We build camera rigs to order, one at a time, for studios and rental houses. We need a six-axis camera robot arm on a mobile base that repeats a move exactly, so that takes can be layered. We expect to sell about 40 a year.

1. Reach 3,150 mm from the pan axis to the wrist centre. Carry 15 kg there, camera and fittings included.
2. Repeat a position within ±0.2 mm.
3. Pan through a full turn, at 160°/s or more with the arm folded and 90°/s or more at full reach with full payload.
4. The usual camera is 350 mm long with its lens, 135 wide and 160 high. It hangs by its top on two 3/8-16 screws, 78 mm apart. Tilt it at least 100° either way from the forearm's line. Other heads need a tool face to ISO 9409-1-50-4-M6.
5. Stand on a flat studio floor without being fixed to it. The base must stay within 1,900 x 1,700 mm over all handles, and the whole rig under 1,400 kg. It must neither tip nor slide in any permitted move or emergency stop.
6. Roll to its next place with its controller aboard. One foot movement must lock each pair of wheels.
7. Run from a five-pin 400 V, 32 A three-phase socket, rated at 15 kW.
8. Know its position after two years without power.
9. Let the crew free a trapped person, joint by joint, with the drives dead.
10. Keep the wrist working in rain and smoke effects.
11. Cost us no more than 90,000 euros to build.

# The design

## What full reach asks

Stretched level, the moving links are estimated at 60 kg at 0.6 m from the shoulder axis, 60 kg at 1.2 m and 40 kg at 2.15 m, with the payload of 15 kg at 3.2 m. That is 242 kg m x 9.81 = 2,370 N m on the shoulder. About the pan axis, turret included, I estimate 2,750 N m at rest, and 8,200 N m in a pan at 180°/s.

The 8,200 N m decides how the rig stands; the 2,370 N m sizes the shoulder.

## Choosing links and a stance

| Choice | Option | Result |
|---|---|---|
| Arm | **Links of 1,150 and 1,850 mm** | The heavy elbow stays close in |
| | Two links of 1,500 mm | Elbow 0.35 m further out: 60 x 9.81 x 0.35 = 206 N m more on the shoulder |
| | Telescopic boom, two 1,750 mm stages | Extends to 3,000 mm with 500 overlap, but never shortens below 1,750, so close shots are lost |
| Stance | **Feet 1,152 mm apart, speed capped by reach** | Fits the brief's limits |
| | Full speed everywhere, by weight | 8,200 / (9.81 x 0.576) = 1,450 kg before any margin: too heavy |
| | Full speed everywhere, by width | Feet 767 mm from the middle; with 165 mm of crank, 1,864 mm wide: too wide |
| Forearm | **Stock tube with end flanges** | No long pattern or core box |
| | One long casting | Pattern, core, heat treatment and long machining for 40 a year |

The upper arm stands to one side. Its reducer faces lie 132 mm from the forearm's axis. The part of the forearm that passes them is at most 98 in radius, so it can fold back beside the upper arm.

## Keeping a loose rig on its feet

The jacks stand 576 mm either side of the middle. At 1,090 kg, the lowest estimate, the rig tips at 1,090 x 9.81 x 0.576 = 6,160 N m. The controller holds each move under 4,500 N m and a stop by the brakes alone under 5,500. Stretched out, this caps pan at an estimated 105°/s; a safety unit watches the cap.

Rubber soles have to stop the base from turning. With friction of 0.6 at a radius of 0.89 m they hold 0.6 x 1,090 x 9.81 x 0.89 = 5,710 N m, against a pan peak of 4,900. But the arm's sideways pull uses part of that grip, and tilting takes weight off some feet. Sliding in an emergency stop therefore has to be worked out, and J1's stopping torque limited if the soles don't hold.

The floor plate is 25.4 mm thick. Its 190 kg lies 176 mm above the floor, and it gives the castor screws their thread. Winding the jacks in sets the rig on four castors of 700 kg each, with the legs 16.5 mm clear. With the wheels swivelled inward it then tips at only 1,090 x 9.81 x 0.31 = 3,310 N m, so each jack must have a load switch, and the safety unit must let no move start until all four bear. During the move it must disregard them, as a stop at 5,500 N m over one corner can lift the opposite jack. Two pedals lock the castors in pairs. The controller rides inside the pedestal.

## Six axes, motor to load

| Axis | Holding load, N m | Motor x gearing, N m | Rated, within the reducer's limit, N m | Speed, °/s |
|---|---|---|---|---|
| J1 pan | none | 24 x 124 = 2,980 | 1,960 | 180 |
| J2 shoulder | 2,370 | 24 x 141 = 3,380 | 3,000 | 180 |
| J3 elbow | 720 | 9.6 x 141 = 1,350 | 1,050 | 200 |
| J4 roll | 39 | 1.91 x 83.3 = 159 | 74 | 410 |
| J5 tilt | 39 | 1.27 x 100 = 127 | 40 | 360 |
| J6 turn | 7, camera 50 mm off axis | 1.27 x 50 = 64 | 25 | 610 |

J1 to J3 use cycloidal reducers with their own main bearings. J4 to J6 use hollow strain-wave reducers. A crossed roller ring carries the forearm: about 2,600 N m at J2's peak, against 3,200 allowed.

Both last wrist motors sit in the fork, 190 and 275 mm behind the wrist centre, and drive through belts. Motors at the elbow would need two shafts some 1.6 m long through the same tube as the harness. The 3.4 kg of motors cost J3 only about 54 N m.

## A full turn with a stop, and cables that survive it

A fixed stop loses its own width from the turn. Here a dog under the turntable drags a slider along a bar, 43 mm either side of the middle, up to a rubber pad. Pan passes 180° either way and stops at 183°.

The harness rises on the pan axis and lies straight for 518 mm. Turning 180° twists it 180 / 0.518 = 347° per metre; at the stops it is 353°. The leads must therefore be torsion cable for 360° per metre. At J3 the harness rolls in a loop of 62 mm radius.

## Stiff links at forty a year

The upper arm is hollow, 174 mm deep at mid-length with 14 mm walls. As a plain box it sees about 25 MPa at J2's peak of 7,800 N m. The ends of its harness slot are the weak place: an estimated 99 MPa at J1's peak, still to be measured. Heat treatment to T6, with 165 MPa yield, is therefore essential. But hard pans repeat this load both ways, and the T6 casting endures only about 60 MPa. The controller therefore holds J1 under 2,000 N m of its 4,900 in every move: 99 x 2,000 / 4,900 = 40 MPa. Emergency stops may use more, but are few. The price is a slower start: stretched out, some 540 kg m² take 540 x 1.57 / 2,000 = 0.4 s to reach 90°/s. If more than 99 MPa is measured, the cap comes down with it.

The forearm tube is 114.3 x 9.5 mm. A 15 kg load at the wrist bends it by 147 x 1,500³ / (3 x 69,000 x 4.34 million) = 0.55 mm, ignoring its gussets. Its flanges are finished separately and bonded in a jig, so no weld pulls them out of true.

| Pieces | Material | Process | What it asks of the shape |
|---|---|---|---|
| Pedestal shell, deck, floor | Steel S235 | Cut, folded, welded | Flat facets, single bends |
| Rails, legs, posts | Steel S235 tube | Sawn, welded | Square ends |
| Base, turret | Ductile iron | Sand cast, milled | Draft, 3 mm stock on faces |
| Upper arm, elbow, dome, wrist fork | Aluminium A356 | Sand cast on cores; all but the dome T6 | Openings for core prints |
| Collar, hub, forearm flanges | Aluminium 6061-T6 | Turned, drilled | Related seats in one chucking |
| Gears | 42CrMo4 | Hobbed, hardened | Ground seats |
| Shafts, tool flange, dog | C45 | Turned | Round forms |
| Duct, mast, guide, plug holders | PA12 | Nylon powder printing | No tooling |
| Soles, pads, gaskets | NBR | Laser-cut sheet | Flat outlines |

Motors, reducers, bearings, belts, controller, jacks and castors are bought.

## Building it, and getting back in

Weld and paint the frame, then fit castors, jacks and controller. Add base, J1 and turret, and draw the leads up untwisted with J1 at zero. Hoist on the upper arm with both reducers, then elbow, forearm and wrist. The harness is in three lengths that plug together under the elbow dome and a wrist cover, so a wrist can be changed without drawing cable through the arm. Keyed connectors prevent crossed axes. The camera's shoe hangs on a dovetail while its screws are started.

## Check against the brief

The jacks' load switches aren't in the model below yet, and hold up its release.

1. **Reach: met**, 150 + 1,150 + 1,850 = 3,150 mm. **Payload: not shown.** With its centre 250 mm from J5 the camera asks 15 x 9.81 x 0.25 = 37 N m; the hand brings that to about 39 of 40, too close for an estimate. Weigh the hand, and lower the camera bracket's height if the sum passes 40. Heavy cameras should sit closer.
2. **Repeatability: to be tested.**
3. **Full turn: met. Folded speed: met**, 180°/s at 3,720 motor rpm of 4,500. **Full-reach speed: to be tested**; the estimated cap is 105°/s.
4. **Camera: met**, on two 3/8-16 screws 78 mm apart. **Tool face: met**, with the standard's open 6 H7 hole in the flange. A dowel pressed in there would ask every other head for a hole, so it sits in the camera bracket, glued in, since the 2 mm of aluminium beside it there won't take a press fit. **Tilt: to be tested**; the soft limit is ±115°, with first contact estimated at 118°. Every other camera needs its own limits.
5. **Size: met**, 1,692 x 1,482 mm with the cranks at their widest. **Mass: met**, at an estimated 1,090 to 1,220 kg; weigh the first rig. **Tipping and sliding: missed** as long as the jacks have no load switches, since a move started on the castors can tip the rig. Where in the jack the switch feels the load, at what load it closes and how its lead reaches the safety unit have to be worked out. How the rig stands on its jacks, under the watched speed caps, is still to be tested.
6. **Moving and locking: met**, with the arm folded first.
7. **Supply: met for the arm alone**, 15 kW or about 22 A. The service socket's 16 A would bring one phase to 38 A, over the controller's 25 A breaker and the 32 A inlet, so that socket needs a breaker of 10 A, fed from ahead of the 25 A one: 22 + 10 = 32 A.
8. **Position memory: open** until the encoders' data confirm a draw of 30 µA or less each: 2 x 2.4 Ah / (6 x 30 µA) = 3.0 years.
9. **Rescue: to be tested**, one release button for each brake, with the mains on or off. In a power cut the controller's 24 V supply is dead, so a battery of 1.2 Ah beside the amplifiers feeds the buttons: half its charge lifts a brake of 1 A for 0.6 / 1 = 0.6 hours. The arm must hang in a sling first, or it drops. The key that wakes the buttons, turned once the arm stands still, shorts the windings of the J2 and J3 motors, to slow the fall; how fast the arm then sinks has to be tested, and how hard each freed joint is to push by hand.
10. **Rain and smoke: to be tested**; gasketed wrist covers have a leak-test port.
11. **Cost: not costed.** The stock-tube forearm, folded pedestal and printed cable parts serve it, but a priced parts list, with labour, has to be set against the 90,000 euros before release.

Other trade-offs: the cable twist has only 2% in hand at the stops, the forearm bonds need a proof load, and the deck is not machined after welding, so the base is shimmed.

design.py (build123d, millimetres) builds the pieces and their assembly, and ends with product, the parts list, where each made piece names the folder of its shop programs. Its other words: bodies: what moves as one, the first standing still; joins: how the copies of a body hold; joints: a tree, each at 0 in the pose drawn; stops: copies that meet at the end of a range; couples: gears, screws, belts and cables; followers: pushed along until they touch; cables: drawn only; order: each copy with the way it comes from, and how far; show: about six seconds of the product at work; beside: lies by the product; yearly: how many are made in a year; spec: the ratings, loads, sizes and flows of such a product; drives: what moves each axis; tools: tool points with their payload. Part 1 of 7:

FILE: design.py
"""Cinema camera robot: a 3,150 mm six-axis arm on a welded mobile pedestal."""

import math
from bisect import bisect
from dataclasses import dataclass, replace
from functools import cache
from itertools import accumulate

from build123d import *


UP = (Align.CENTER, Align.CENTER, Align.MIN)
DOWN = (Align.CENTER, Align.CENTER, Align.MAX)
CUT = Mode.SUBTRACT
PITCH = {3: 0.5, 4: 0.7, 5: 0.8, 6: 1, 8: 1.25, 10: 1.5, 12: 1.75, 16: 2, 24: 3}
CLEAR = {3: 3.4, 4: 4.5, 5: 5.5, 6: 6.6, 8: 9, 10: 11, 12: 13.5, 16: 18}
HEAD = {3: (5.5, 2.5), 4: (7, 3), 5: (8.5, 4), 6: (10, 5), 8: (13, 6), 10: (16, 8), 12: (18, 10), 16: (24, 14)}  # ISO 4762: head, key
KEYS = {14: (5, 2), 22: (6, 2.5), 35: (10, 3)}  # DIN 6885 by shaft: width, height over the shaft
ZERO_PIN = (4, 6)  # of the mastering gauge: diameter, depth


def polar(r, angle, centre=(0, 0)):
    return centre[0] + r * math.cos(math.radians(angle)), centre[1] + r * math.sin(math.radians(angle))


def ring(r, angles, start=0, centre=(0, 0)):
    """Points on a circle: so many, evenly spaced, or at the angles listed."""
    if isinstance(angles, int):
        angles = [360 * k / angles for k in range(angles)]
    return [polar(r, start + a, centre) for a in angles]


def corners(x, y, centre=(0, 0)):
    return [(centre[0] + i * x, centre[1] + j * y) for i, j in ((1, 1), (-1, 1), (-1, -1), (1, -1))]


def top(z):
    return Plane.XY.offset(z)


def under(z):
    """A face that looks down; its y runs against the piece's."""
    return Plane((0, 0, z), (1, 0, 0), (0, 0, -1))


def front(y):
    return Plane.XZ.offset(-y)


def spin(angle):
    return Rot(0, 0, angle)


def radial(r, azimuth, z, centre=(0, 0)):
    """The plane that touches a cylinder about z, looking outward."""
    return Plane((*polar(r, azimuth, centre), z), (*polar(1, azimuth + 90), 0), (*polar(1, azimuth), 0))


@dataclass
class Holes:
    """A pattern of holes that enter the plane `on` from above it."""

    on: Plane
    at: list
    d: float
    depth: float
    kind: str = "plain"  # plain, reamed or tapped
    through: bool = True
    sink: tuple = (0, 0)  # counterbore: diameter, depth
    pitch: float = 0

    def seats(self, lift=0):
        return [self.on.location * Pos(x, y, lift - self.sink[1]) for x, y in self.at]


def tapped(on, at, d, depth, through=False, pitch=0, sink=(0, 0)):
    return Holes(on, at, d, depth, "tapped", through, sink, pitch or PITCH[d])


def clear(on, at, d, depth, sink=(0, 0)):
    return Holes(on, at, CLEAR[d], depth, sink=sink)


def grease_port(on, depth, pitch, thread, face=(0, 0)):
    """A drilled way and, at its mouth, the thread of a nipple or plug."""
    return Holes(on, [(0, 0)], thread - pitch, depth), tapped(on, [(0, 0)], thread, 10 + face[1], pitch=pitch, sink=face)


def inlet(on, depth, face):
    """The nipple stands free on a spot face, which is wider than a grease gun's coupler"""
    return grease_port(on, depth, 1, 6, face)


def drain(on, depth):  # for a taper plug
    return grease_port(on, depth, 1, 8)


def zero_mark(on):
    """The hole on one side of a joint, which the mastering gauge's sliding pin enters only at that axis's zero"""
    return Holes(on, [(0, 0)], *ZERO_PIN, "reamed", False)


def zero_seat(on, spread, r=math.inf):
    """The two holes on the joint's other side, abreast on a face of radius r. They take the gauge's fixed pins, so that it can't swivel"""
    return Holes(on, [(-spread / 2, 0), (spread / 2, 0)], ZERO_PIN[0], ZERO_PIN[1] + math.ceil(spread ** 2 / (8 * r)), "reamed", False)


# ---------------------------------------------------------------- axes and pose
DECK_Z = 820  # floor to the arm's mounting face
J2_X, J2_Z = 150, 680
UPPER_ARM, FOREARM, FLANGE_X = 1150, 1850, 120
J1_POSE, J2_POSE, J3_POSE, J5_POSE = 48, 49.5, 63, 67.5  # from: facing +y, upright, straight, straight

BASE = Pos(0, 0, DECK_Z)
TURRET = BASE * Rot(0, 0, 90 + J1_POSE)  # X forward, Y toward the motors
ACROSS = Rot(-90, 0, 0)  # a piece's z along a pitch axis, its y downward
ALONG = Rot(0, 90, 0)  # a piece's z along the link, its x downward
FLIP = Rot(180, 0, 0)
SHOULDER = TURRET * Pos(J2_X, 0, J2_Z) * ACROSS
ARM = SHOULDER * Rot(0, 0, J2_POSE - 90)
ARM_END = ARM * Pos(UPPER_ARM, 0, 0)
ELBOW = ARM_END * Rot(0, 0, J3_POSE)
ROLL = ELBOW * Rot(90, 0, 0) * ALONG
WRIST = ELBOW * Pos(FOREARM, 0, 0)
HAND = WRIST * Rot(0, 0, J5_POSE)
TOOL = HAND * Rot(90, 0, 0) * ALONG

STOCK, DRAFT = 3, 1.5  # on castings
LEAD_IN = 0.5  # chamfer of bores
SHEET_BREAK, CAST_BREAK = 0.4, 1  # chamfers of the cut edges that a hand meets, on sheet and on castings or blocks
O_RING_LEAD = (20, 3)  # angle and length of the lead-in that opens a bore wider than its O-ring
TIGHT, PRESS, BEARING_FIT, JOURNAL_FIT = 0.02, 0.07, 0.01, 0.009  # interference of pins and keys, of tube and bush, of bearing seats, of the cross shaft (m5)
CLOSE_FIT = 0.01  # clearance of a seat that is turned to suit its measured part


def play(d):
    """Clearance of a pilot: the tolerances of its two faces together."""
    return round(0.011 * math.sqrt(d), 2)


def spigot(d):
    """Radius of a made spigot for a bore of d."""
    return (d - play(d)) / 2


def pilot_bore(d):
    """Diameter of the bore for a bought unit's h7 pilot."""
    return round(d + play(d) - 0.04, 2)


# ---------------------------------------------------------------- bought drives
@dataclass(frozen=True)
class Servo:
    """AC servo motor. The flange's face is z = 0, the shaft points to -z."""

    side: float
    flange: float
    bolt_r: float
    screw: int
    pilot: tuple  # diameter, height
    shaft: tuple  # diameter, length
    ends: tuple  # where stator, brake and encoder end
    encoder_d: float
    end_thread: int


MAIN_SERVO = Servo(180, 30, 100, 12, (114.3, 3), (35, 113), (175, 215, 272), 96, 10)
ELBOW_SERVO = Servo(130, 14, 72.5, 8, (110, 3), (22, 55), (135, 172, 208), 80, 8)
WRIST_SERVO = Servo(60, 6, 35, 5, (50, 3), (14, 25), (66, 94, 116), 56, 5)
ROLL_SERVO = replace(WRIST_SERVO, ends=(88, 116, 138))


@dataclass(frozen=True)
class Cycloid:
    """Two-stage cycloidal reducer. The carrier's mounting face is z = 0, the case lies below."""

    ratio: int
    flange_r: float
    flange_z: tuple
    body_r: float
    pilot: tuple  # radius, length
    carrier_r: float
    spigot_r: float
    sleeve: tuple  # the input gear's sleeve: radius, top, where the motor's shaft ends
    motor: Servo
    case_bolts: tuple  # radius, count, thread
    carrier_bolts: tuple  # radius, spread of each three, thread


J2_RV = Cycloid(141, 162.5, (-80, -45), 140, (140, 25), 118, 45, (25, 26, -61), MAIN_SERVO, (152, 16, 12), (88, 22, 16))
J3_RV = Cycloid(141, 122, (-67, -42), 100, (104, 20), 88, 35, (17.5, 16, -30), ELBOW_SERVO, (113, 12, 10), (74, 20, 10))
SPIGOT_H = 4


def carrier_points(rv):
    r, spread, _ = rv.carrier_bolts
    return ring(r, [side + k * spread for side in (0, 90, 180, 270) for k in (-1, 0, 1)])


def case_points(rv):
    return ring(*rv.case_bolts[:2], 180 / rv.case_bolts[1])


@dataclass(frozen=True)
class Wave:
    """Hollow strain wave reducer. The flange's lower face is z = 0, the output looks up."""

    od: float
    flange: float
    flange_bolts: tuple  # radius, thread
    body: float
    depth: float
    out_z: float
    length: float
    bore: float
    shaft: float
    out_d: float
    out_bolts: tuple  # radius, count, thread
    in_d: float
    in_bolts: tuple  # radius, thread
    nose: float  # where the housing ends
    pilot: tuple  # on the output: diameter, height over its face
    journal: tuple = ()  # the bearing that the input shaft carries beyond the output

    @property
    def in_z(self):
        return self.out_z + 1 - self.length


J4_REAR_BEARING, J4_FRONT_BEARING, J4_END_FLOAT = (35, 47, 7), (40, 52, 7), 0.1  # 61807 and 61808: bore, outside, width
WAVE_32 = Wave(142, 10, (66, 5), 115, 8, 51.5, 65.5, 36, 43, 84, (34, 12, 5), 54, (22.5, 4), 14, (84, 0), J4_FRONT_BEARING)  # a gear set: it has no bearings of its own
WAVE_20 = Wave(95, 8, (42, 3), 74, 25.5, 19, 51.5, 21, 26, 62, (23, 8, 4), 34, (13.75, 3), 18, (34, 2.5))
J5_OUTPUT_SCREWS = 16
J5_WAVE = replace(WAVE_20, out_bolts=(WAVE_20.out_bolts[0], J5_OUTPUT_SCREWS, WAVE_20.out_bolts[2]))

# ---------------------------------------------------------------- base and J1
BASE_H, NECK_R, FOOT_H, FOOT_BOLT_R = 135, 187, 22, 238
BASE_ROOM_R, BULKHEAD_Z = 150, (88, 106)
STUB_Y, STUB_W, STUB_H, TUNNEL = -250, 220, 125, (140, 30, 85)  # tunnel: width, floor, roof
J1_PILOT_R, J1_PILOT_H, J1_FLANGE_R, J1_FLANGE_H, J1_WAIST_R = 150, 22, 185, 43, 160
J1_CARRIER_R, J1_RATIO = 147, 35.86
TUBE_D, TUBE_BORE, TUBE_SEAT, TUBE_JOURNAL, TUBE_Z = 50.8, 44.45, 49, 50, (88, 104, 314)
BASE_FLOOR_R = 143  # the floor is turned down to the tube's shoulder, 3 under the reducer's carrier
FOOT_POINTS = ring(FOOT_BOLT_R, [d + k for d in (45, 135, 225, 315) for k in (-10, 10)])
J1_CASE_POINTS = ring(172, 32, 180 / 32)
STUB_POINTS = corners(90, 37.5, (0, 62.5))
FOOT_HOLES = clear(top(FOOT_H + 4), FOOT_POINTS, 16, FOOT_H + 4, (32, 4))
FOOT_JIG_HOLES = Holes(under(0), ring(FOOT_BOLT_R + 5, 4, 45), 8.5, FOOT_H + 2, sink=(16, 7))  # hold the casting on the mill
BASE_TOP_HOLES = tapped(top(BASE_H), J1_CASE_POINTS, 10, 25)
STUB_HOLES = tapped(front(STUB_Y), STUB_POINTS, 8, 18)
BASE_DRAIN = drain(radial(NECK_R + 2.5, 90, TUBE_Z[1] + 4), 50)
BASE_ZERO = zero_mark(radial(NECK_R + 2, 45, 120))
# J1's stop: the turret's dog drags a slider along a bar on the base's stub, up to a pad, so that J1 passes 180 degrees either way and ends at 183
PAN_STOP_X, PAN_STOP_Y, PAN_STOP_Z = (88, 106), (-238, -192), (122, 156, 200)  # x: the end walls; z: seat, floor, top of the walls
PAN_BAR_D, PAN_BAR_PLAY, PAN_BAR_Z, PAN_PAD = 25, 0.04, 176, (44, 39, 15)
SLIDER_L, SLIDER_Z, FINGER_W, SLIDER_CORNER = 60, (156.3, 198, 245), 24, 6  # z: underside, shoulders, top of the finger
SLIDER_TRAVEL = PAN_STOP_X[0] - PAN_PAD[2] - SLIDER_L / 2
PAN_BAR_Y = sum(PAN_STOP_Y) / 2
PAN_STOP_POINTS = [(x, PAN_BAR_Y) for x in (-66, -30, 30, 66)]
PAN_STOP_THREADS = tapped(top(PAN_STOP_Z[0]), PAN_STOP_POINTS, 12, 22)
PAN_STOP_HOLES = clear(top(PAN_STOP_Z[1]), PAN_STOP_POINTS, 12, PAN_STOP_Z[1] - PAN_STOP_Z[0], (20, 13))
PAN_BAR_HOLES = [Holes(radial(PAN_STOP_X[1], a, PAN_BAR_Z, (0, PAN_BAR_Y)), [(0, 0)], PAN_BAR_D, PAN_STOP_X[1] - PAN_STOP_X[0], "reamed") for a in (0, 180)]
PAN_BAR_SCREW_HOLE = tapped(top(PAN_STOP_Z[2]), [(sum(PAN_STOP_X) / 2, PAN_BAR_Y)], 6, PAN_STOP_Z[2] - PAN_BAR_Z - PAN_BAR_D / 2 + 1, True)
SLIDER_HOLE = Holes(radial(SLIDER_L / 2, 0, PAN_BAR_Z, (0, PAN_BAR_Y)), [(0, 0)], PAN_BAR_D, SLIDER_L, "reamed")

# ---------------------------------------------------------------- turret
TABLE_R, TABLE_Z, PLATEAU_Z = 235, (250, 340), 389
TABLE_STEP = (233, 283)  # radius of the turntable's lower band, and where that ends
GEAR_ROOM_R, GEAR_ROOM_Z, TABLE_RING_R, TABLE_RIM_R = 120, 302, 152, 213
GEAR_BORE = (238, 297)  # bored clear of the J1 gear: diameter, height
J1_MODULE, J1_TEETH, J1_GEAR_Z, J1_GEAR_W = 2.5, (26, 90), 274, 20
J1_GEAR_BORE, J1_PINION_HUB = 70, (56, 22)
J1_MOTOR_AZIMUTH = 133
J1_MOTOR_AT = polar(J1_MODULE * sum(J1_TEETH) / 2, J1_MOTOR_AZIMUTH)
HUB_R, HUB_RECESS_R, HUB_Y, HUB_FLAT_Z = 146, 131, (-52, 65), 824
HUB_BORE = (266, 28)  # bored clear of the J2 motor's terminal box: diameter, level
WEB = [(60, 325), (214, 325), (217, 392), (284, 602), (200, 700), (30, 660), (52, 570)]
WEB_Y, BUSH_AT, BUSH_BORE = 48, (162, 403), 44
# The harness leaves the turntable on J1's axis, and twists in a straight run through cable tube and mast, up to the sleeve in the mast's top
MAST_D, MAST_BORE, MAST_Z = 48, 40, (PLATEAU_Z - 3, 600)
RISER_D, RISER_Z = MAST_D + 0.6, (PLATEAU_Z - 28, PLATEAU_Z + 8)
MAST_FOOT_R, MAST_FOOT_T, MAST_FOOT_ANGLES, MAST_POINTS = 43, 11, (165, 265), ring(35, [180, 250])
MAST_HOLES = clear(top(PLATEAU_Z + MAST_FOOT_T), MAST_POINTS, 5, MAST_FOOT_T)
MAST_THREADS = tapped(top(PLATEAU_Z), MAST_POINTS, 5, 12)
BIG_SEAL, SMALL_SEAL = (50, 72, 8), (35, 52, 7)  # DIN 3760
HUB_FACE = Plane((J2_X, 0, J2_Z), (1, 0, 0), (0, 1, 0))
J1_CARRIER_POINTS = ring(135, [post + 14 * k for post in (42, 162, 282) for k in range(4)])  # four on each of the carrier's three posts
J1_CARRIER_HOLES = clear(top(PLATEAU_Z + 8), J1_CARRIER_POINTS, 12, PLATEAU_Z + 8 - TABLE_Z[0], (20, 77))
J1_MOTOR_HOLES = tapped(top(PLATEAU_Z), ring(MAIN_SERVO.bolt_r, 4, 45, J1_MOTOR_AT), 12, 24)
J2_MOTOR_HOLES = tapped(HUB_FACE, ring(MAIN_SERVO.bolt_r, 4, 45), 12, 24)
J2_CARRIER_HOLES = clear(HUB_FACE, carrier_points(J2_RV), J2_RV.carrier_bolts[2], -HUB_Y[0], (26, 18))  # their bolts are tightened to 250 N m
STOP_SEAT_X = (J2_X - 96, J2_X + 56)
STOP_POINTS, STOP_DOWEL_POINTS = ([(J2_X + x, -26) for x in row] for row in ((-43, -15, 13), (-70, 40)))
STOP_HOLES = tapped(top(HUB_FLAT_Z), STOP_POINTS, 16, 26)
STOP_DOWELS = Holes(top(HUB_FLAT_Z), STOP_DOWEL_POINTS, 16 - TIGHT, 21, "reamed", False)
DUCT_X, DUCT_Y, DUCT_H, DUCT_WALL = (-212, -8), (-106, -8), 58, 4
DUCT_POINTS = [(-95, -20), (-122, -94), (-20, -94)]
DUCT_HOLES = tapped(top(PLATEAU_Z), DUCT_POINTS, 5, 12)
DUCT_NECK_AT, DUCT_NECK_Z, J1_SLEEVE_BORE = (-62, -72), 476, 27  # the harness comes down from the mast into a neck on the duct's roof
CLIP_AT, CLIP_BORE, CLIP_T, CLIP_W, CLIP_REACH = (-108, -54), 21, 2, 15, 19  # holds the harness above J1
CLIP_HOLE = tapped(top(PLATEAU_Z), [(CLIP_AT[0], CLIP_AT[1] + CLIP_REACH)], 6, 12)
TURRET_EARTH = tapped(top(PLATEAU_Z), [(-178, -32)], 6, 11)
DOG_AT, DOG_D, DOG_H, DOG_SPIGOT = (212, 0), 40, 45, (30, 26)
DOG_SEAT_Z = TABLE_Z[0] + DOG_SPIGOT[1] + 2
DOG_HOLE = tapped(under(DOG_SEAT_Z), [DOG_AT], 12, 23)
DOG_SINK = (20, 13)
TURRET_GREASE = inlet(Plane((70, -78, TABLE_Z[1])), TABLE_Z[1] + 3 - GEAR_ROOM_Z, (16, 3))
TURRET_ZERO = zero_seat(radial(TABLE_STEP[0], -45, TABLE_Z[0] + 16), 100, TABLE_STEP[0])
TURRET_JIG_HOLES = Holes(top(TABLE_Z[1]), ring(185, [-70, -35, 30, 65]), 8.5, 34)  # hold the casting on the mill
# J2's stop: the block overhangs the reducer, and its two radial faces take the flanks of the arm's lug, each on a pad
STOP_Y, STOP_STEP_Y, STOP_H, STOP_R, STOP_ANGLE, STOP_PAD = (-129, 8), -82, 52, (166, 200), 25, (32, 40, 6)
STOP_BLOCK_HOLES = clear(top(HUB_FLAT_Z + STOP_H), STOP_POINTS, 16, STOP_H, (26, 19))
STOP_BLOCK_DOWELS = Holes(under(HUB_FLAT_Z), [(x, -y) for x, y in STOP_DOWEL_POINTS], 16 + TIGHT, 22, "reamed", False)
STOP_ZERO = zero_seat(Plane((J2_X, -110, HUB_FLAT_Z + STOP_H)), 80)
J1_GEAR_HOLES = clear(top(J1_GEAR_W), ring(48, 6), 8, J1_GEAR_W, (15, 9))

# ---------------------------------------------------------------- upper arm
ARM_NEAR, ARM_FAR, ARM_MID, ARM_HUB_R, ARM_WALL = -132, -250, -192, 165, 14
ARM_ROWS = [(x, y0, y1, -246, -138, 6, ARM_MID) for x, y0, y1 in (
    (40, -150, 152), (125, -118, 150), (215, -76, 143), (300, -44, 141), (400, -33, 141), (560, -33, 141),
    (700, -38, 139), (790, -56, 135), (915, -93, 122), (1030, -130, 124), (1120, -153, 146))]
HAND_HOLE_R, ARM_PAD_R, ARM_COVER_R, ARM_COVER_T, CONDUIT_D = 80, 120, 118, 3.04, 40
ARM_LEDGE_R, ARM_FLOOR_Z, ARM_LEDGE_HOLE_R = 101, ARM_FAR + 14, 92  # a sunk ledge round each hand hole
ELBOW_AT = (UPPER_ARM, 0)
ARM_DOG_Z, J2_LUG_R, J2_LUG, J3_EAR = -108, 205, (134, 191), (186, 289)  # lug: the angles of its flanks; ear: radius, angle
# J3's stop: the elbow's dog meets a pad on either milled flank of a lug on the arm, three degrees past the range
J3_STOPS, J3_LUG_R, J3_LUG, J3_PAD = (-138, 158), 204, (165, 206), (32, 22, 6)
ARM_LUGS = [((0, 0), J2_LUG_R, J2_LUG), (ELBOW_AT, J3_LUG_R, J3_LUG)]
LUG_BORE_R = (ARM_HUB_R + 1, ARM_HUB_R + 4)  # inside the lugs of J2 and J3; the blend of the elbow's snout passes the second
ARM_RIM_R, ARM_RIMS = ARM_HUB_R - 1.5, [(at, (b + 5, a + 355)) for at, _, (a, b) in ARM_LUGS]  # the reducer faces' open rims, from one side of the lug round to the other
ARM_COVER_POINTS = ring(107, 6)
# The case bolts take 2.5 diameters of thread. Tightened to 80 N m, J2's pull 45 kN at most, and their threads strip at 89 or more; J3's take 46 N m, for 31 and 62 kN.
ARM_BOLT_RINGS = (42, 36)  # the metal under the faces of J2 and J3
ARM_J2_HOLES = tapped(top(ARM_NEAR), case_points(J2_RV), 12, 33)
ARM_J3_HOLES = tapped(top(ARM_NEAR).shift_origin((UPPER_ARM, 0, ARM_NEAR)), case_points(J3_RV), 10, 28)
SLING_HOLE = tapped(top(ARM_NEAR + 6), [(246, 34)], 10, 14)
# J3's harness loop stands on a cylinder round the reducer. One leg lies on the floor of the arm's hub, the other in the elbow's barrel; the bend between them rolls along a slot
LOOP_R, LOOP_Z, LOOP_D, LOOP_SLOT = 137, (-220, -96), 23, (25, (-80, 80))  # slot: width, angles
LOOP_SLOT_Z = ARM_NEAR - 21
GUIDE_R, GUIDE_TOP, GUIDE_T = (122.3, 124.5), -94.5, 2
GUIDE_POINTS = ring(LOOP_R, [115, 180, 245])
ARM_GUIDE_HOLES = tapped(Plane((*ELBOW_AT, ARM_NEAR)), GUIDE_POINTS, 5, 16, True)
ARM_CLIP_HOLE, ARM_EARTH = (tapped(top(ARM_FLOOR_Z), [polar(ARM_LEDGE_HOLE_R, a, ELBOW_AT)], 6, ARM_FLOOR_Z - ARM_FAR - STOCK, True) for a in (160, 205))
ARM_JIG_HOLES = Holes(top(ARM_FLOOR_Z), ring(ARM_LEDGE_HOLE_R, 6) + ring(ARM_LEDGE_HOLE_R, [0, 60, 120, 182, 240, 300], centre=ELBOW_AT), 8.5, ARM_FLOOR_Z - ARM_FAR - STOCK)  # hold the casting on its fixture
ARM_ZEROS = zero_mark(radial(ARM_HUB_R, 270, ARM_NEAR - 18)), zero_seat(radial(*J3_EAR, ARM_MID + 22, ELBOW_AT), 70, J3_EAR[0])
ARM_COVER_HOLES = tapped(under(ARM_FAR), [(x + u, v) for x in (0, UPPER_ARM) for u, v in ARM_COVER_POINTS], 5, 14, True)

# ---------------------------------------------------------------- elbow and J4
BALL_R, RIM_R, RIM_Z, BARREL_R, BARREL_Z, DOME_Z = 174, 166, 55, 159, -129, 198
J3_SEAT_Z, J3_BACK_Z, BARREL_ROOM_R, RIM_ROOM_R = -40, -65, 150, 141
SNOUT_R, SNOUT_X, SNOUT_ROOM_R = 98, (118, 215), 70
EYE_X, EYE_Z = -160, -62
DOME_SCREW_R, DOME_SEAT_Z = 155, RIM_Z + 13
DOME_ANGLES = [s * a for a in (48, 72, 98, 150) for s in (1, -1)]
DOME_POINTS = ring(DOME_SCREW_R, DOME_ANGLES)
LIP_SCREW_R, LIP_ANGLES, LIP_Z, LIP_BOSS_R = 146, (13, -13), (100, 106), 8  # two more screws hold the dome's lip on bosses of the snout; z: the lip's underside, the heads
LIP_POINTS = ring(LIP_SCREW_R, LIP_ANGLES)
LIP_BOSS_Z = LIP_Z[0] - 0.3  # the bosses are relieved, so that the dome seats on its rim alone
DOME_SLOTS, SLOT_PITCH, DOME_SLOT, DOME_WINDOW = 4, 26, (16, 208), (-76, -46, 38, 46)
J4_MODULE, J4_TEETH, J4_GEAR_W, J4_GEAR_BORE, J4_PINION_HUB = 1.5, (30, 50), 12, 31, (28, 7)
J4_OFFSET = J4_MODULE * sum(J4_TEETH) / 2
COLLAR_Z, COLLAR_WALL, COLLAR_HOLE, COLLAR_SEAL = (SNOUT_X[1], 266), 10, 34, (28, 40, 7)
COLLAR_BOSS, COLLAR_SEAL_Z = (26, 207), 209.5  # the boss holds the seal, behind the rear bearing: radius, end
J4_WAVE_Z, J4_POCKET_Z = 252, 242
# J4's input runs in two ball bearings, one in the collar and one in the hub. Each of these two pieces has its seats turned in one chucking, to suit the measured parts:
# tight in the slewing ring and close on the gear set, whose output so stands within 0.01 of its housing's axis, and within 0.03 with all run-out
J4_REAR_Z, J4_FRONT_Z = COLLAR_Z[0] + COLLAR_WALL - J4_REAR_BEARING[2], J4_WAVE_Z + WAVE_32.out_z + 1
# The forearm turns on a crossed roller slewing ring, which takes all its tilting moment: 600 N m at rest, 2,600 at the peak torque of J2
SLEW, SLEW_RING_T, SLEW_STEP, SLEW_RACE_R = (101.6, 196.85, 22.2), 20, 3, 75.5  # bore, outside, width; the inner ring stands a step forward
SLEW_INNER_POINTS, SLEW_OUTER_POINTS = ring(115.8 / 2, 16), ring(177.8 / 2, 16)
SNOUT_FACE = Plane((SNOUT_X[1], 0, 0), (0, 1, 0), (1, 0, 0))
COLLAR_POINTS = ring(83.5, [s * (11.25 + 45 * k) for k in range(4) for s in (1, -1)])
COLLAR_DOWEL_POINTS = ring(84, [80, -80])
ELBOW_RIM_HOLES = tapped(top(RIM_Z), DOME_POINTS, 6, 15)
J3_MOTOR_HOLES = tapped(top(J3_SEAT_Z), ring(ELBOW_SERVO.bolt_r, 4, 45), 8, 18)
# The pilot alone centres the elbow on J3's carrier. Two hardened diamond dowels are pressed home in the housing; their lands look along the circle, so the holes' distance may stray by 0.3.
# J3's peak of 2,700 N m passes through the bolts' friction, which the dowels back with 25 kN each. The bolts bear on hardened washers, and are tightened to 70 N m:
# 28 to 45 kN each, 205 MPa at most on the casting, and 3,700 N m or more. The face is dry
J3_WASHER, J3_DOWEL, J3_DOWEL_DEPTH, J3_DOWEL_POINTS = (10.5, 20, 2), (12, 40), 14, ring(54, 2)
DIAMOND = (11.94, 3, 10)  # a dowel's free end: over its lands, their width, over its ridges
J3_CARRIER_HOLES = clear(top(J3_SEAT_Z), carrier_points(J3_RV), 10, J3_SEAT_Z - J3_BACK_Z, (J3_WASHER[1] + 1, 12.5))
ELBOW_DOWELS = Holes(under(J3_BACK_Z), J3_DOWEL_POINTS, J3_DOWEL[0] - TIGHT, J3_DOWEL_DEPTH, "reamed", False)
CARRIER_DOWELS = Holes(Plane.XY, J3_DOWEL_POINTS, J3_DOWEL[0] + TIGHT, J3_DOWEL[1] - J3_DOWEL_DEPTH + 1, "reamed", False)
ELBOW_CABLE_HOLE = Holes(top(J3_SEAT_Z + 2), [polar(130, 107)], 36, J3_SEAT_Z - J3_BACK_Z + 8)  # passes each connector beside the leads that are already in
ELBOW_JIG_HOLES = Holes(top(J3_SEAT_Z + 2), ring(128, [45, 125, 155, 210, 240, 270, 315]), 8.5, J3_SEAT_Z - J3_BACK_Z + 4)  # hold the casting on the mill
ELBOW_EARTH, EARTH_FACE_D = tapped(top(J3_SEAT_Z), [polar(100, 64)], 6, 11), 44
J3_DOG_R, J3_DOG = (149, 203), (J3_LUG[1] - 360 - J3_STOPS[0], J3_LUG[0] - J3_STOPS[1])  # where the lug's flanks lie at the stops, seen from the elbow
ELBOW_ZERO = zero_mark(radial(J3_DOG_R[1] - 2, 0, BARREL_Z + 19))
BALL_HOLES = [tapped(radial(BALL_R - 1, a, 20), [(0, 0)], 6, 10) for a in (126, 200)]  # for the crew's cable brackets, plugged
SNOUT_HOLES = tapped(SNOUT_FACE, COLLAR_POINTS, 8, 18)
SNOUT_DOWELS = Holes(SNOUT_FACE, COLLAR_DOWEL_POINTS, 6 - TIGHT, 10, "reamed", False)
EYE_HOLE = tapped(Plane((EYE_X, 0, EYE_Z), (0, 1, 0), (-1, 0, 0)), [(0, 0)], 24, 41)
DOME_HOLES = clear(top(DOME_SEAT_Z + 2), DOME_POINTS, 6, DOME_SEAT_Z + 2 - RIM_Z, (11, 2))
LIP_HOLES = clear(top(LIP_Z[1] + 2), LIP_POINTS, 6, LIP_Z[1] + 2 - LIP_Z[0], (11, 2))
LIP_THREADS = tapped(top(LIP_BOSS_Z), LIP_POINTS, 6, 16)
COLLAR_HOLES = clear(top(COLLAR_Z[1]), COLLAR_POINTS, 8, COLLAR_Z[1] - COLLAR_Z[0], (14, 26))
COLLAR_WAVE_HOLES = tapped(top(J4_WAVE_Z), ring(WAVE_32.flange_bolts[0], 12), 5, 12)
COLLAR_SLEW_HOLES = tapped(top(COLLAR_Z[1]), SLEW_OUTER_POINTS, 6, 18)
SLEW_HOLES = clear(top(SLEW_RING_T), SLEW_OUTER_POINTS, 6, SLEW_RING_T, (11, 6.5))
SLEW_THREADS = tapped(top(SLEW[2]), SLEW_INNER_POINTS, 6, SLEW[2] - SLEW_STEP, True)
COLLAR_GREASE = inlet(radial(SNOUT_R, 236, 233), SNOUT_R + 1 - WAVE_32.body / 2, (16, 1))
COLLAR_DRAIN = drain(radial(SNOUT_R, 326, 233), SNOUT_R + 1 - WAVE_32.body / 2)
J4_ZERO_AZIMUTH = 281
COLLAR_ZERO = zero_mark(radial(SNOUT_R, J4_ZERO_AZIMUTH, COLLAR_Z[1] - 10))
COLLAR_DOWELS = Holes(under(COLLAR_Z[0]), COLLAR_DOWEL_POINTS, 6 + TIGHT, 10, "reamed", False)
J4_MOTOR_HOLES = tapped(under(COLLAR_Z[0]), ring(ROLL_SERVO.bolt_r, 4, 45, (-J4_OFFSET, 0)), 5, COLLAR_WALL + 2)
J4_GEAR_HOLES = clear(under(0), ring(WAVE_32.in_bolts[0], 6), 4, J4_GEAR_W, (7.5, 4.5))

# ---------------------------------------------------------------- forearm
ROOT_R, HUB_Z = 97, (COLLAR_Z[1] + SLEW[2], J4_WAVE_Z + WAVE_32.out_z, 333)  # the faces on slewing ring, gear set and root flange
ROOT_Z, ROOT_SPIGOT_R, NOSE_Z, NOSE_R, NOSE_SPIGOT_R = 350, 48, (1455, 1470), 76, 30
PIPE_D, PIPE_WALL, CABLE_BORE = 114.3, 9.525, 40
# No machine here takes the forearm's length, so no heat reaches its flanges. Each is finished alone, with a plug turned to suit the tube's bore, and bonded with structural epoxy
# in a jig that holds both square, in line and clocked by their dowel holes. The root's lap bears 0.9 MPa at rest and 3.7 at J2's peak, without the four screws into the gussets;
# two pins, filled flush, lock the nose's
ROOT_PLUG, NOSE_PLUG, BOND_LINE, NOSE_PIN = (100, 60), (60, 70), 0.2, (8, 20)  # plug: length, bore
PLUG_R, NOSE_PIN_Z = PIPE_D / 2 - PIPE_WALL - BOND_LINE, NOSE_Z[0] - NOSE_PLUG[0] / 2
GUSSET_L, GUSSET_H, GUSSET_T, GUSSET_ANGLES, GUSSET_SCREW_R = 530, 38, 19.05, (0, 90, 180, 270), 80
GUSSET_OUTLINE = [(0, 0), (GUSSET_L, 0), (GUSSET_L, 2), (12, GUSSET_H), (0, GUSSET_H)]
LINER_D, LINER_BORE, LINER_Z, LINER_HEAD = 32, 24, 205, (46, 3)
HUB_RECESS_Z, HUB_SPIGOT_H = HUB_Z[2] - 2.5, 4
ROOT_POINTS, NOSE_POINTS = ring(80, 8, 22.5), ring(68, 8, 22.5)
ROOT_DOWEL_AT, NOSE_DOWEL_AT = [polar(80, 45)], [(68, 0)]
HUB_WAVE_HOLES = clear(top(HUB_RECESS_Z), ring(*WAVE_32.out_bolts[:2]), 5, HUB_RECESS_Z - HUB_Z[1], (9.5, 14))
HUB_SLEW_HOLES = clear(top(HUB_Z[2]), SLEW_INNER_POINTS, 6, HUB_Z[2] - HUB_Z[0], (11, 25))
HUB_ROOT_HOLES = tapped(top(HUB_Z[2]), ROOT_POINTS, 8, 20)
HUB_DOWEL = Holes(top(HUB_Z[2]), ROOT_DOWEL_AT, 6 - TIGHT, 10, "reamed", False)
HUB_ZERO = zero_seat(radial(ROOT_R, J4_ZERO_AZIMUTH, HUB_Z[0] + 10), 50, ROOT_R)
ROOT_HOLES = clear(top(ROOT_Z), ROOT_POINTS, 8, ROOT_Z - HUB_Z[2])
ROOT_DOWEL = Holes(under(HUB_Z[2]), [(x, -y) for x, y in ROOT_DOWEL_AT], 6 + TIGHT, 9, "reamed", False)
ROOT_GUSSET_HOLES = clear(under(HUB_Z[2]), ring(GUSSET_SCREW_R, GUSSET_ANGLES), 8, ROOT_Z - HUB_Z[2], (14, 8.5))
GUSSET_HOLE = tapped(Plane((0, GUSSET_SCREW_R - PIPE_D / 2, GUSSET_T / 2), (0, 1, 0), (-1, 0, 0)), [(0, 0)], 8, 19)
NOSE_PIN_HOLES = [Holes(radial(PLUG_R, a, NOSE_PIN_Z), [(0, 0)], NOSE_PIN[0] - TIGHT, PLUG_R - NOSE_PLUG[1] / 2 + 1, "reamed") for a in (0, 180)]
PIPE_HOLES = [Holes(radial(PIPE_D / 2, a, NOSE_PIN_Z), [(0, 0)], NOSE_PIN[0] + 0.5, PIPE_WALL + 1) for a in (0, 180)]
NOSE_HOLES = clear(under(NOSE_Z[0]), NOSE_POINTS, 6, NOSE_Z[1] - NOSE_Z[0])
NOSE_DOWEL = Holes(top(NOSE_Z[1]), NOSE_DOWEL_AT, 6 + TIGHT, 9, "reamed", False)

# ---------------------------------------------------------------- wrist
FORK_X, FORK_R, FORK_Z, COVER_X = NOSE_Z[1] - FOREARM, 62, 64, -288  # COVER_X: centre of the cover's rear end
CHEEK_Z, THROAT_X, WINDOW_X, WINDOW_Y, WINDOW_CORNERS = 50, -130, (-332, -148), 34, (26, 8)  # its rear corners stay inside the gasket
J5_TRAVEL, J5_CAMERA_TRAVEL = 145, 115  # either way from straight: of the wrist with bracket and shoe, and what the controller allows with this camera on
FORK_GAP_Y = 92  # half the width of the core between the cheeks
THROAT_BEVEL = 51.5  # both edges of the throat are bevelled: at the ends of J5's travel they lie along J6's axis, so far from it
J5_SEAT_Z, J5_BOSS = -38, (54, -29.5)
SUPPORT, GEAR_BEARING, BELT_BEARING = (80, 100, 10), (10, 26, 8), (12, 28, 8)  # ball bearings: bore, outside, width
# The cross shaft's two bearings are pressed on by their inner rings, and slide in the trunnion. A wave washer under the upper one draws the lower one onto its shoulder, which sets the mesh
WAVE_WASHER, WAVE_WASHER_H = (23, 27.6, 0.3), 1.4  # bore, outside, sheet; its fitted height is under half its free one
SUPPORT_FLOAT = 0.5  # either way, of the support bearing's outer ring: the J5 reducer alone sets the tilting body along its axis
SUPPORT_Z = (FORK_Z - SUPPORT_FLOAT - SUPPORT[2], FORK_Z - SUPPORT_FLOAT)
BELT_PITCH, BELT_W, BELT_Z, PULLEY_TEETH, J5_BELT, J6_BELT = 3, 9, 83, 40, 223, 167  # HTD 3M
J5_MOTOR_X, J6_MOTOR_X = (-(teeth - PULLEY_TEETH) * BELT_PITCH / 2 for teeth in (J5_BELT, J6_BELT))
PULLEY_R = PULLEY_TEETH * BELT_PITCH / (2 * math.pi) - 0.38
GROOVE, J5_PULLEY_W, PULLEY_Z = (1.28, 0.93, 0.3), 11, 69.2  # the HTD 3M groove: depth, radius of its floor and of the teeth's tips
COVER_H, COVER_ROOM_R, COVER_TOP, COVER_EDGE, COVER_SCREW_R = 32, 49, 3, 3, 56.5
GASKET_R, GASKET_T, GASKET_STEP = (50.7, 53.3), 1.5, (53.5, 1.2)  # squeezed by a fifth when the cover seats, inside its screws
KEEPER_R, KEEPER_T, KEEPER_POINTS = (47.5, 61), 1.52, ring(56, [145, 215])
PLATE, PLATE_SLOTS = (68, 93, 6.35), corners(22, 41.5)
COVER_POINTS = [(x, y) for x in (-285, -170, -55) for y in (COVER_SCREW_R, -COVER_SCREW_R)] + [(COVER_SCREW_R, 0), (COVER_X - COVER_SCREW_R, 0)]
FORK_COVER_HOLES = [tapped(face, COVER_POINTS, 4, 9) for face in (top(FORK_Z), under(-FORK_Z))]
FORK_PLATE_HOLES = [tapped(face, [(x + u, v) for u, v in PLATE_SLOTS], 4, 10) for face, x in ((top(FORK_Z), J6_MOTOR_X), (under(-FORK_Z), J5_MOTOR_X))]
FORK_WAVE_HOLES = tapped(under(J5_SEAT_Z), ring(WAVE_20.flange_bolts[0], 12), 3, J5_BOSS[1] - J5_SEAT_Z, True)
KEEPER_HOLES = tapped(top(FORK_Z), KEEPER_POINTS, 4, 8)
FORK_EARTH = tapped(top(FORK_Z), [(-240, 42)], 6, 11)
FORK_PILOT_H = 5
FORK_REAR = Plane((FORK_X, 0, 0), (0, 1, 0), (-1, 0, 0))
FORK_REAR_HOLES = tapped(FORK_REAR, NOSE_POINTS, 6, 26, True)
FORK_DOWEL = Holes(FORK_REAR, NOSE_DOWEL_AT, 6 - TIGHT, 10, "reamed", False)
FORK_ZERO = zero_mark(radial(FORK_R + 0.5, 90, FORK_Z - 7))
FORK_GLAND_HOLE = tapped(Plane((-236, -FORK_R - 2, 0), (1, 0, 0), (0, -1, 0)), [(0, 0)], 20, FORK_R + 4 - WINDOW_Y, True, 1.5, (28, 3))
GLAND_BORE, GLAND_H, GLAND_SEAL = 14, 22, (7, 12)  # its slit seal: bore, length
COVER_HOLES = clear(top(COVER_H), COVER_POINTS, 4, COVER_H, (7.5, 4.5))
COVER_PORT = tapped(top(COVER_H), [(0, 0)], 4, COVER_TOP, True)  # on the J5 axis, for the leak test; a screw closes it
PLATE_HOLES = tapped(top(PLATE[2]), ring(WRIST_SERVO.bolt_r, 4, 45), 5, PLATE[2], True)
TILT_R, TILT_Z, TILT_NECK_X, TILT_ROOM = 48, (J5_SEAT_Z - WAVE_20.flange + WAVE_20.out_z, 44), 59, (56, -20.5)
TOOL_FLANGE_D, TOOL_FLANGE_T = 63, 12.5
J6_SEAT_X = FLANGE_X - TOOL_FLANGE_T - WAVE_20.out_z
TILT_NOSE = Plane((J6_SEAT_X, 0, 0), (0, 1, 0), (1, 0, 0))
TRUNNION_POINTS, TRUNNION_Z, TRUNNION_LIP_D = ring(34, 6), (29, 66), 85
TILT_WAVE_HOLES = clear(top(TILT_ROOM[1]), ring(*J5_WAVE.out_bolts[:2]), 4, TILT_ROOM[1] - TILT_Z[0])
TILT_TOP_HOLES = tapped(top(TILT_Z[1]), TRUNNION_POINTS, 4, 10)
TILT_NOSE_HOLES = tapped(TILT_NOSE, ring(WAVE_20.flange_bolts[0], 12), 3, 9.5)
TILT_GREASE = inlet(radial(TILT_R, 180, 8), TILT_R + 1 - TILT_ROOM[0] / 2, (16, 1))
TILT_DRAIN = drain(radial(TILT_R, 90, 8), TILT_R + 1 - TILT_ROOM[0] / 2)
FLANGE_TURN = -22.5  # of the tool flange on the J6 output
TILT_ZEROS = zero_seat(radial(TILT_R, 90, 30), 32, TILT_R), zero_seat(Plane(TILT_NOSE.location * radial(WAVE_20.od / 2, 270 + FLANGE_TURN, -20).location), 32, WAVE_20.od / 2)
TRUNNION_HOLES = clear(top(TRUNNION_Z[1]), TRUNNION_POINTS, 4, TRUNNION_Z[1] - TILT_Z[1])
MITRE_MODULE, MITRE_TEETH, MITRE_BACK, MITRE_PIN_Z, MITRE_BORE = 1.5, 20, 29, 24, 10
MITRE_PIN = Holes(Plane((0, -MITRE_BORE / 2, MITRE_PIN_Z), (1, 0, 0), (0, -1, 0)), [(0, 0)], 3 - TIGHT, MITRE_BORE, "reamed")
CROSS_SHAFT_Z, SHAFT_KEY_Z = (12, 89), (71, 85)
J6_INPUT_X = J6_SEAT_X + WAVE_20.in_z
STEM_HOLES = clear(under(J6_INPUT_X - 4), ring(WAVE_20.in_bolts[0], 6), 3, 4)
J5_PULLEY_HOLES = clear(under(-J5_PULLEY_W), ring(WAVE_20.in_bolts[0], 6), 3, J5_PULLEY_W)

# The tool face is ISO 9409-1-50-4-M6: 50 mm circle, 31.5 H7 pilot, 6 H7 dowel
TOOL_POINTS, TOOL_DOWEL_AT, TOOL_PILOT = ring(25, 4, 45), [polar(25, 0)], (31.5, 5)
TOOL_WAVE_HOLES = clear(top(FLANGE_X), ring(*WAVE_20.out_bolts[:2], 22.5), 4, TOOL_FLANGE_T, (7.5, 5))
TOOL_HOLES = tapped(top(FLANGE_X), TOOL_POINTS, 6, TOOL_FLANGE_T, True)
TOOL_DOWEL = Holes(top(FLANGE_X), TOOL_DOWEL_AT, 6 + CLOSE_FIT, 7, "reamed", False)  # 6 H7, left open: each head brings its own pin
TOOL_ZERO = zero_mark(radial(TOOL_FLANGE_D / 2, 270, FLANGE_X - TOOL_FLANGE_T / 2))
# The camera's shoe slides onto the bracket's dovetail up to a pin, and hangs there while its screws are started
BRACKET_L, BRACKET_W, BRACKET_H, SHOE, SHOE_T = 60, 64, 36, (96, 80, 25.5), 14
DOVETAIL, DOVETAIL_PLAY = (51, 12, 60), 0.1  # width of its neck, height, angle
DOVETAIL_SPOT = (8, 5.5)  # the spot faces in its flanks, on which the side holes start: diameter, depth under the bracket's side
SHOE_Z = FLANGE_X + BRACKET_H
BRACKET_HOLES = clear(top(SHOE_Z), TOOL_POINTS, 6, BRACKET_H, (11, 16))
BRACKET_DOWEL = Holes(under(FLANGE_X), TOOL_DOWEL_AT, 6 + TIGHT, 9, "reamed", False)  # its pin is glued in: the 2 mm of metal beside it won't take a press fit
BRACKET_SIDE_HOLES = [tapped(Plane((0, s * BRACKET_W / 2, SHOE_Z - DOVETAIL[1] / 2), (1, 0, 0), (0, s, 0)), [(-4, 0), (8, 0)], 5, 18.5, sink=DOVETAIL_SPOT) for s in (1, -1)]  # off centre: they meet only with the camera the right way round
SHOE_SIDE_HOLES = [clear(h.on.offset((SHOE[1] - BRACKET_W) / 2), h.at, 5, (SHOE[1] - DOVETAIL[0]) / 2) for h in BRACKET_SIDE_HOLES]
CAMERA_THREAD = 9.525  # 3/8-16 UNC
SHOE_HOLES = Holes(under(SHOE_Z), [(-39, 0), (39, 0)], 10, SHOE_T, sink=(15, 10))
SHOE_PIN_HOLE = Holes(under(SHOE_Z), [(BRACKET_L / 2 + 2.5, 17)], 5 - TIGHT, 7, "reamed", False)


# ---------------------------------------------------------------- plugs of the harness
@dataclass(frozen=True)
class Connector:
    """An in-line socket and plug. A rib in the socket and a groove in the plug's nose are its key."""

    size: tuple  # width, height; a round one has its diameter only
    key: float  # from the middle


# A motor's 560 V and its low voltages have connectors of different shapes, the camera a third, and each axis has its own key: a plug enters only its own socket.
WRIST_AXES = ("J4", "J5", "J6")
CONNECTORS = {**{f"{axis} power": Connector((11, 11), 2.5 * k) for k, axis in enumerate(WRIST_AXES, -1)}, "Camera": Connector((13,), 0),
              **{f"{axis} signal": Connector((8, 14), 1.5 * k) for k, axis in enumerate(WRIST_AXES, -1)}}
HOLDER_T, TOOTH, SLOT_LIP = 3, 4, 0.4  # the holders' wall; what stands between two slots, and how far it reaches over a socket


def comb(names, start):
    """The middles of sockets in a row."""
    widths = [CONNECTORS[name].size[0] for name in names]
    return {name: start + sum(widths[:k]) + k * TOOTH + widths[k] / 2 for k, name in enumerate(names)}


@dataclass(frozen=True)
class Holder:
    """A printed wall that looks toward +x, on a foot. Each socket snaps, with its lead on, into a slot that is open to the wall's edge."""

    at: tuple
    wall: tuple  # width, height
    slots: dict  # y and z by connector
    turn: float  # of the slots: at 0 they open upward, at 90 toward -y
    throat: float  # from a socket's middle to that edge
    ribs: tuple  # on which sides
    screws: list

    @property
    def threads(self):
        return tapped(Plane(self.at), self.screws, 4, 9)

    def place(self, name):
        return Plane.YZ.location * Pos(*self.slots[name]) * spin(self.turn)


ELBOW_HOLDER = Holder((22, 118, J3_SEAT_Z + 2), (28, 119), {name: (-3, z) for name, z in comb(list(CONNECTORS), 20.5).items()}, 90, 11, (1,), [(-11, 0), (8, 0)])
WRIST_HOLDER = Holder((-282, 0, FORK_Z), (76, 22), {name: (y, 11) for name, y in comb(["Camera", "J5 power", "J6 power", "J5 signal", "J6 signal"], -33.5).items()}, 0, 11, (1, -1), [(-1.5, 42.5), (-1.5, -42.5)])

# ---------------------------------------------------------------- connector box
BOX_W, BOX_Y, BOX_Z, BOX_WALL, PLATE_T = 372, (-330, STUB_Y), (3, 187), 12, 4.76
CLAMP, CLAMP_RECESS = (160.8, 37.9, 10), (160, 75, 8)  # two rubber halves, squeezed by a fifth between box and base
LEADS = {"J1": (-58, 12), "J2": (-41, 12), "J3": (-23, 9), "J4": (-8, 6.5), "J5": (6, 6.5), "J6": (20, 6.5), "camera": (34, 6.5), "earth": (48, 4)}  # place in the clamp, diameter
BOX_MID = sum(BOX_Z) / 2
BOX_POINTS = [(x, BOX_MID + z) for x in (-172, -60, 60, 172) for z in (86, -86)] + [(-180, BOX_MID), (180, BOX_MID)]
BIG_PLUGS, BIG_PLUG_WINDOW = [(x, 116) for x in (-122, -14, 94)], (35, 82)
SMALL_PLUGS = [(x, 40) for x in (-70, 22, 68, 130)]
CAP, CAP_X, CAP_ROOM, CAP_CORNER = (150, 66, 34), (-96, 96), (124, 54, 31), 7
CAP_GASKET, CAP_STEP = (0.2, 2.6), 2.8  # from the cap's room outward
CAP_Y = sum(BOX_Y) / 2
CAP_POINTS = [(-68.5, 0), (68.5, 0)]


@dataclass(frozen=True)
class Card:
    """A circuit board under a cap"""

    at: tuple  # its middle, on the box
    size: tuple
    screws: list
    plug: tuple  # on its underside

    def on_box(self, points):
        return [(self.at[0] + x, self.at[1] + y) for x, y in points]


BOARD_T, SPACER_H = 1.6, 6
BATTERY_CARD = Card((CAP_X[0], CAP_Y), (110, 44), corners(50, 17), (34, 0))
BRAKE_CARD = Card((CAP_X[1], CAP_Y - 11), (110, 28), corners(50, 9), (0, -3))
CARDS = [BATTERY_CARD, BRAKE_CARD]
# The release board hangs under two ledges of its cap, so that cap, buttons and board are wired on the bench, and come off as one on the harness's plug
LEDGE_X, LEDGE_Z, BUTTON_Y = 45, 2 * SPACER_H + BOARD_T, 15
LEDGE_HOLES = tapped(under(LEDGE_Z), [(x, CAP_Y - BRAKE_CARD.at[1] - y) for x, y in BRAKE_CARD.screws], 3, 9)
BRAKE_PADS = [(x, 10.5) for x in (-40, -28, -16, 16, 28, 40)]  # of the buttons' leads
CELLS_AT = [(-14, 10), (-14, -10)]
CELL_HOLDER_HOLES = Holes(top(BOARD_T), [(x + s * 23.2, y - s * 6) for x, y in CELLS_AT for s in (1, -1)], 2.6, BOARD_T)
BOX_BACK_HOLES = clear(front(STUB_Y - BOX_WALL), STUB_POINTS, 8, BOX_WALL)
BOX_FRONT_HOLES = tapped(front(BOX_Y[0]), BOX_POINTS, 5, 10)
BOX_TOP_HOLES = [tapped(top(BOX_Z[1]), points, d, BOX_WALL + 1, True) for points, d in (([(x + u, CAP_Y + v) for x in CAP_X for u, v in CAP_POINTS], 5), (BATTERY_CARD.on_box(BATTERY_CARD.screws), 3))]
BOX_LEAD_HOLES = Holes(top(BOX_Z[1]), [p for c in CARDS for p in c.on_box([c.plug])], 20, BOX_WALL)
BOX_EARTH = tapped(front(STUB_Y - BOX_WALL), [(-140, 40)], 6, BOX_WALL, True)
MONITOR_HOLE = tapped(top(BOX_Z[1]), [(0, CAP_Y - 10)], 6, BOX_WALL, True)
CAP_HOLES = clear(top(CAP[2]), CAP_POINTS, 5, CAP[2], (9.5, 6))
BUTTON_HOLES = Holes(top(CAP[2]), [(20 * (k - 2.5), BUTTON_Y) for k in range(6)], 12.2, CAP[2] - CAP_ROOM[2])
PLATE_FACE = front(BOX_Y[0] - PLATE_T)
BIG_PLUG_HOLES = tapped(PLATE_FACE, [p for c in BIG_PLUGS for p in corners(16, 51.5, c)], 4, PLATE_T, True)
SMALL_PLUG_HOLES = tapped(PLATE_FACE, SMALL_PLUGS, 16, PLATE_T, True, 1)

# ---------------------------------------------------------------- pedestal and chassis
SHELL_T, SHELL_BEND, SEAM = 6.35, 6.35, 0.03
SHELL_TOP, SHELL_CREASE = (321, 275, 817.5), (516, 353, 340)  # inside: from the axis, half a face's width, height
DECK_T, FLOOR_T, DECK_COVER_T, DECK_HOLE = 25.4, 25.4, 1.52, 120
TUBE, TUBE_WALL, TUBE_CORNER, LEG_H, FOOT_PAD = 63.5, 4.76, 6, 100, (60, 6.35)
POST_WALL, POST_CORNER, TUBE_CAP_T = 7.94, 10, 3.04  # a post's wall takes the threads of its jack
PACKING = (100, 25)  # boards that legs and jacks stand on; without them the rig sinks onto its castors
SOLE_T = 3  # rubber under each board and each foot, which holds J1's torque by friction
FRAME_Z = LEG_H + TUBE
RAIL_L, RAIL_Y, CROSS_X, POST_X, POST_Z = 1600, 490, (545, 768), 681, 450
BAR_D, BAR_WALL, BAR_Z = 31.75, 3, 371
BAY_X, BAY_Y, BAY_Z, BAY_T, SHELF_FRONT = 272, (-456, 100), (469, 762), 3.04, -478
COLUMN, COLUMN_Y = (38.1, 76.2, 4.76), (-170, 60)
CONTROLLER, CONTROLLER_AT = (465, 530, 278), (-33, -455, BAY_Z[0])
CONTROLLER_LUGS = [(-170, -12), (170, -12)]
ACCESS = [(95, 455), (205, 180), (115, 45), (58, 115), (0, 60)]  # half the outline, along the slope
ACCESS_T, ACCESS_POINTS, ACCESS_WINDOW = 3.04, [(75, 432), (-75, 432), (160, 182), (-160, 182), (0, 82)], (0, 280, 170, 230)
SOCKET_PLATE, SOCKET_PLATE_SCREWS, SOCKET_AT, SOCKET_X = (390, 78, 4.76), (180, 18), (-30, 68), -68
SPARE_WAYS, SPARE_WAY = [(14 + 52 * k, 0) for k in range(3)], (36, 28)  # blanked cut-outs beside the socket
FACE_COVER_T, FACE_COVER_V, FACE_SCREW_V = 1.52, (8, 508), (28, 180, 335, 488)  # a skin on the front slope: its ends and its screws, up the slope
SOCKET_POINTS, INLET_POINTS = corners(35, 16), corners(30, 30)
HARNESS_SLOT, HARNESS_SLOT_AT = (260, 30), (-20, BAY_Z[1] + 22)
INLET_AT = (-90, -78)
JACK_Y, JACK_TOP, JACK_SCREW_Z, CRANK_R = 576, 650, (345, 425), 135
JACK_OUT, JACK_IN = 25, 60  # travel from where its foot meets the board: out lifts and levels the rig, in sets it on its castors
CASTOR_AT, CASTOR_POINTS, CASTOR_H, CASTOR_TRAIL, WHEEL_D = corners(400, 350), corners(52.5, 40), 155, 40, 100
CASTOR_PLATE = (135, 110, 8)
WHEEL_Z = FRAME_Z - CASTOR_H + WHEEL_D / 2
# A hexagon rod turns the cams in the heads of two castors, which lock wheel and swivel. It passes through the far rail to a rocking pedal, which stands free outside the chassis
CASTOR_HEAD, LOCK_CAM, LOCK_Z, LOCK_HEX, LOCK_TURN = (36, 126), (20, 24), 141, 13, 30  # head: radius, underside; cam: journals, lobe
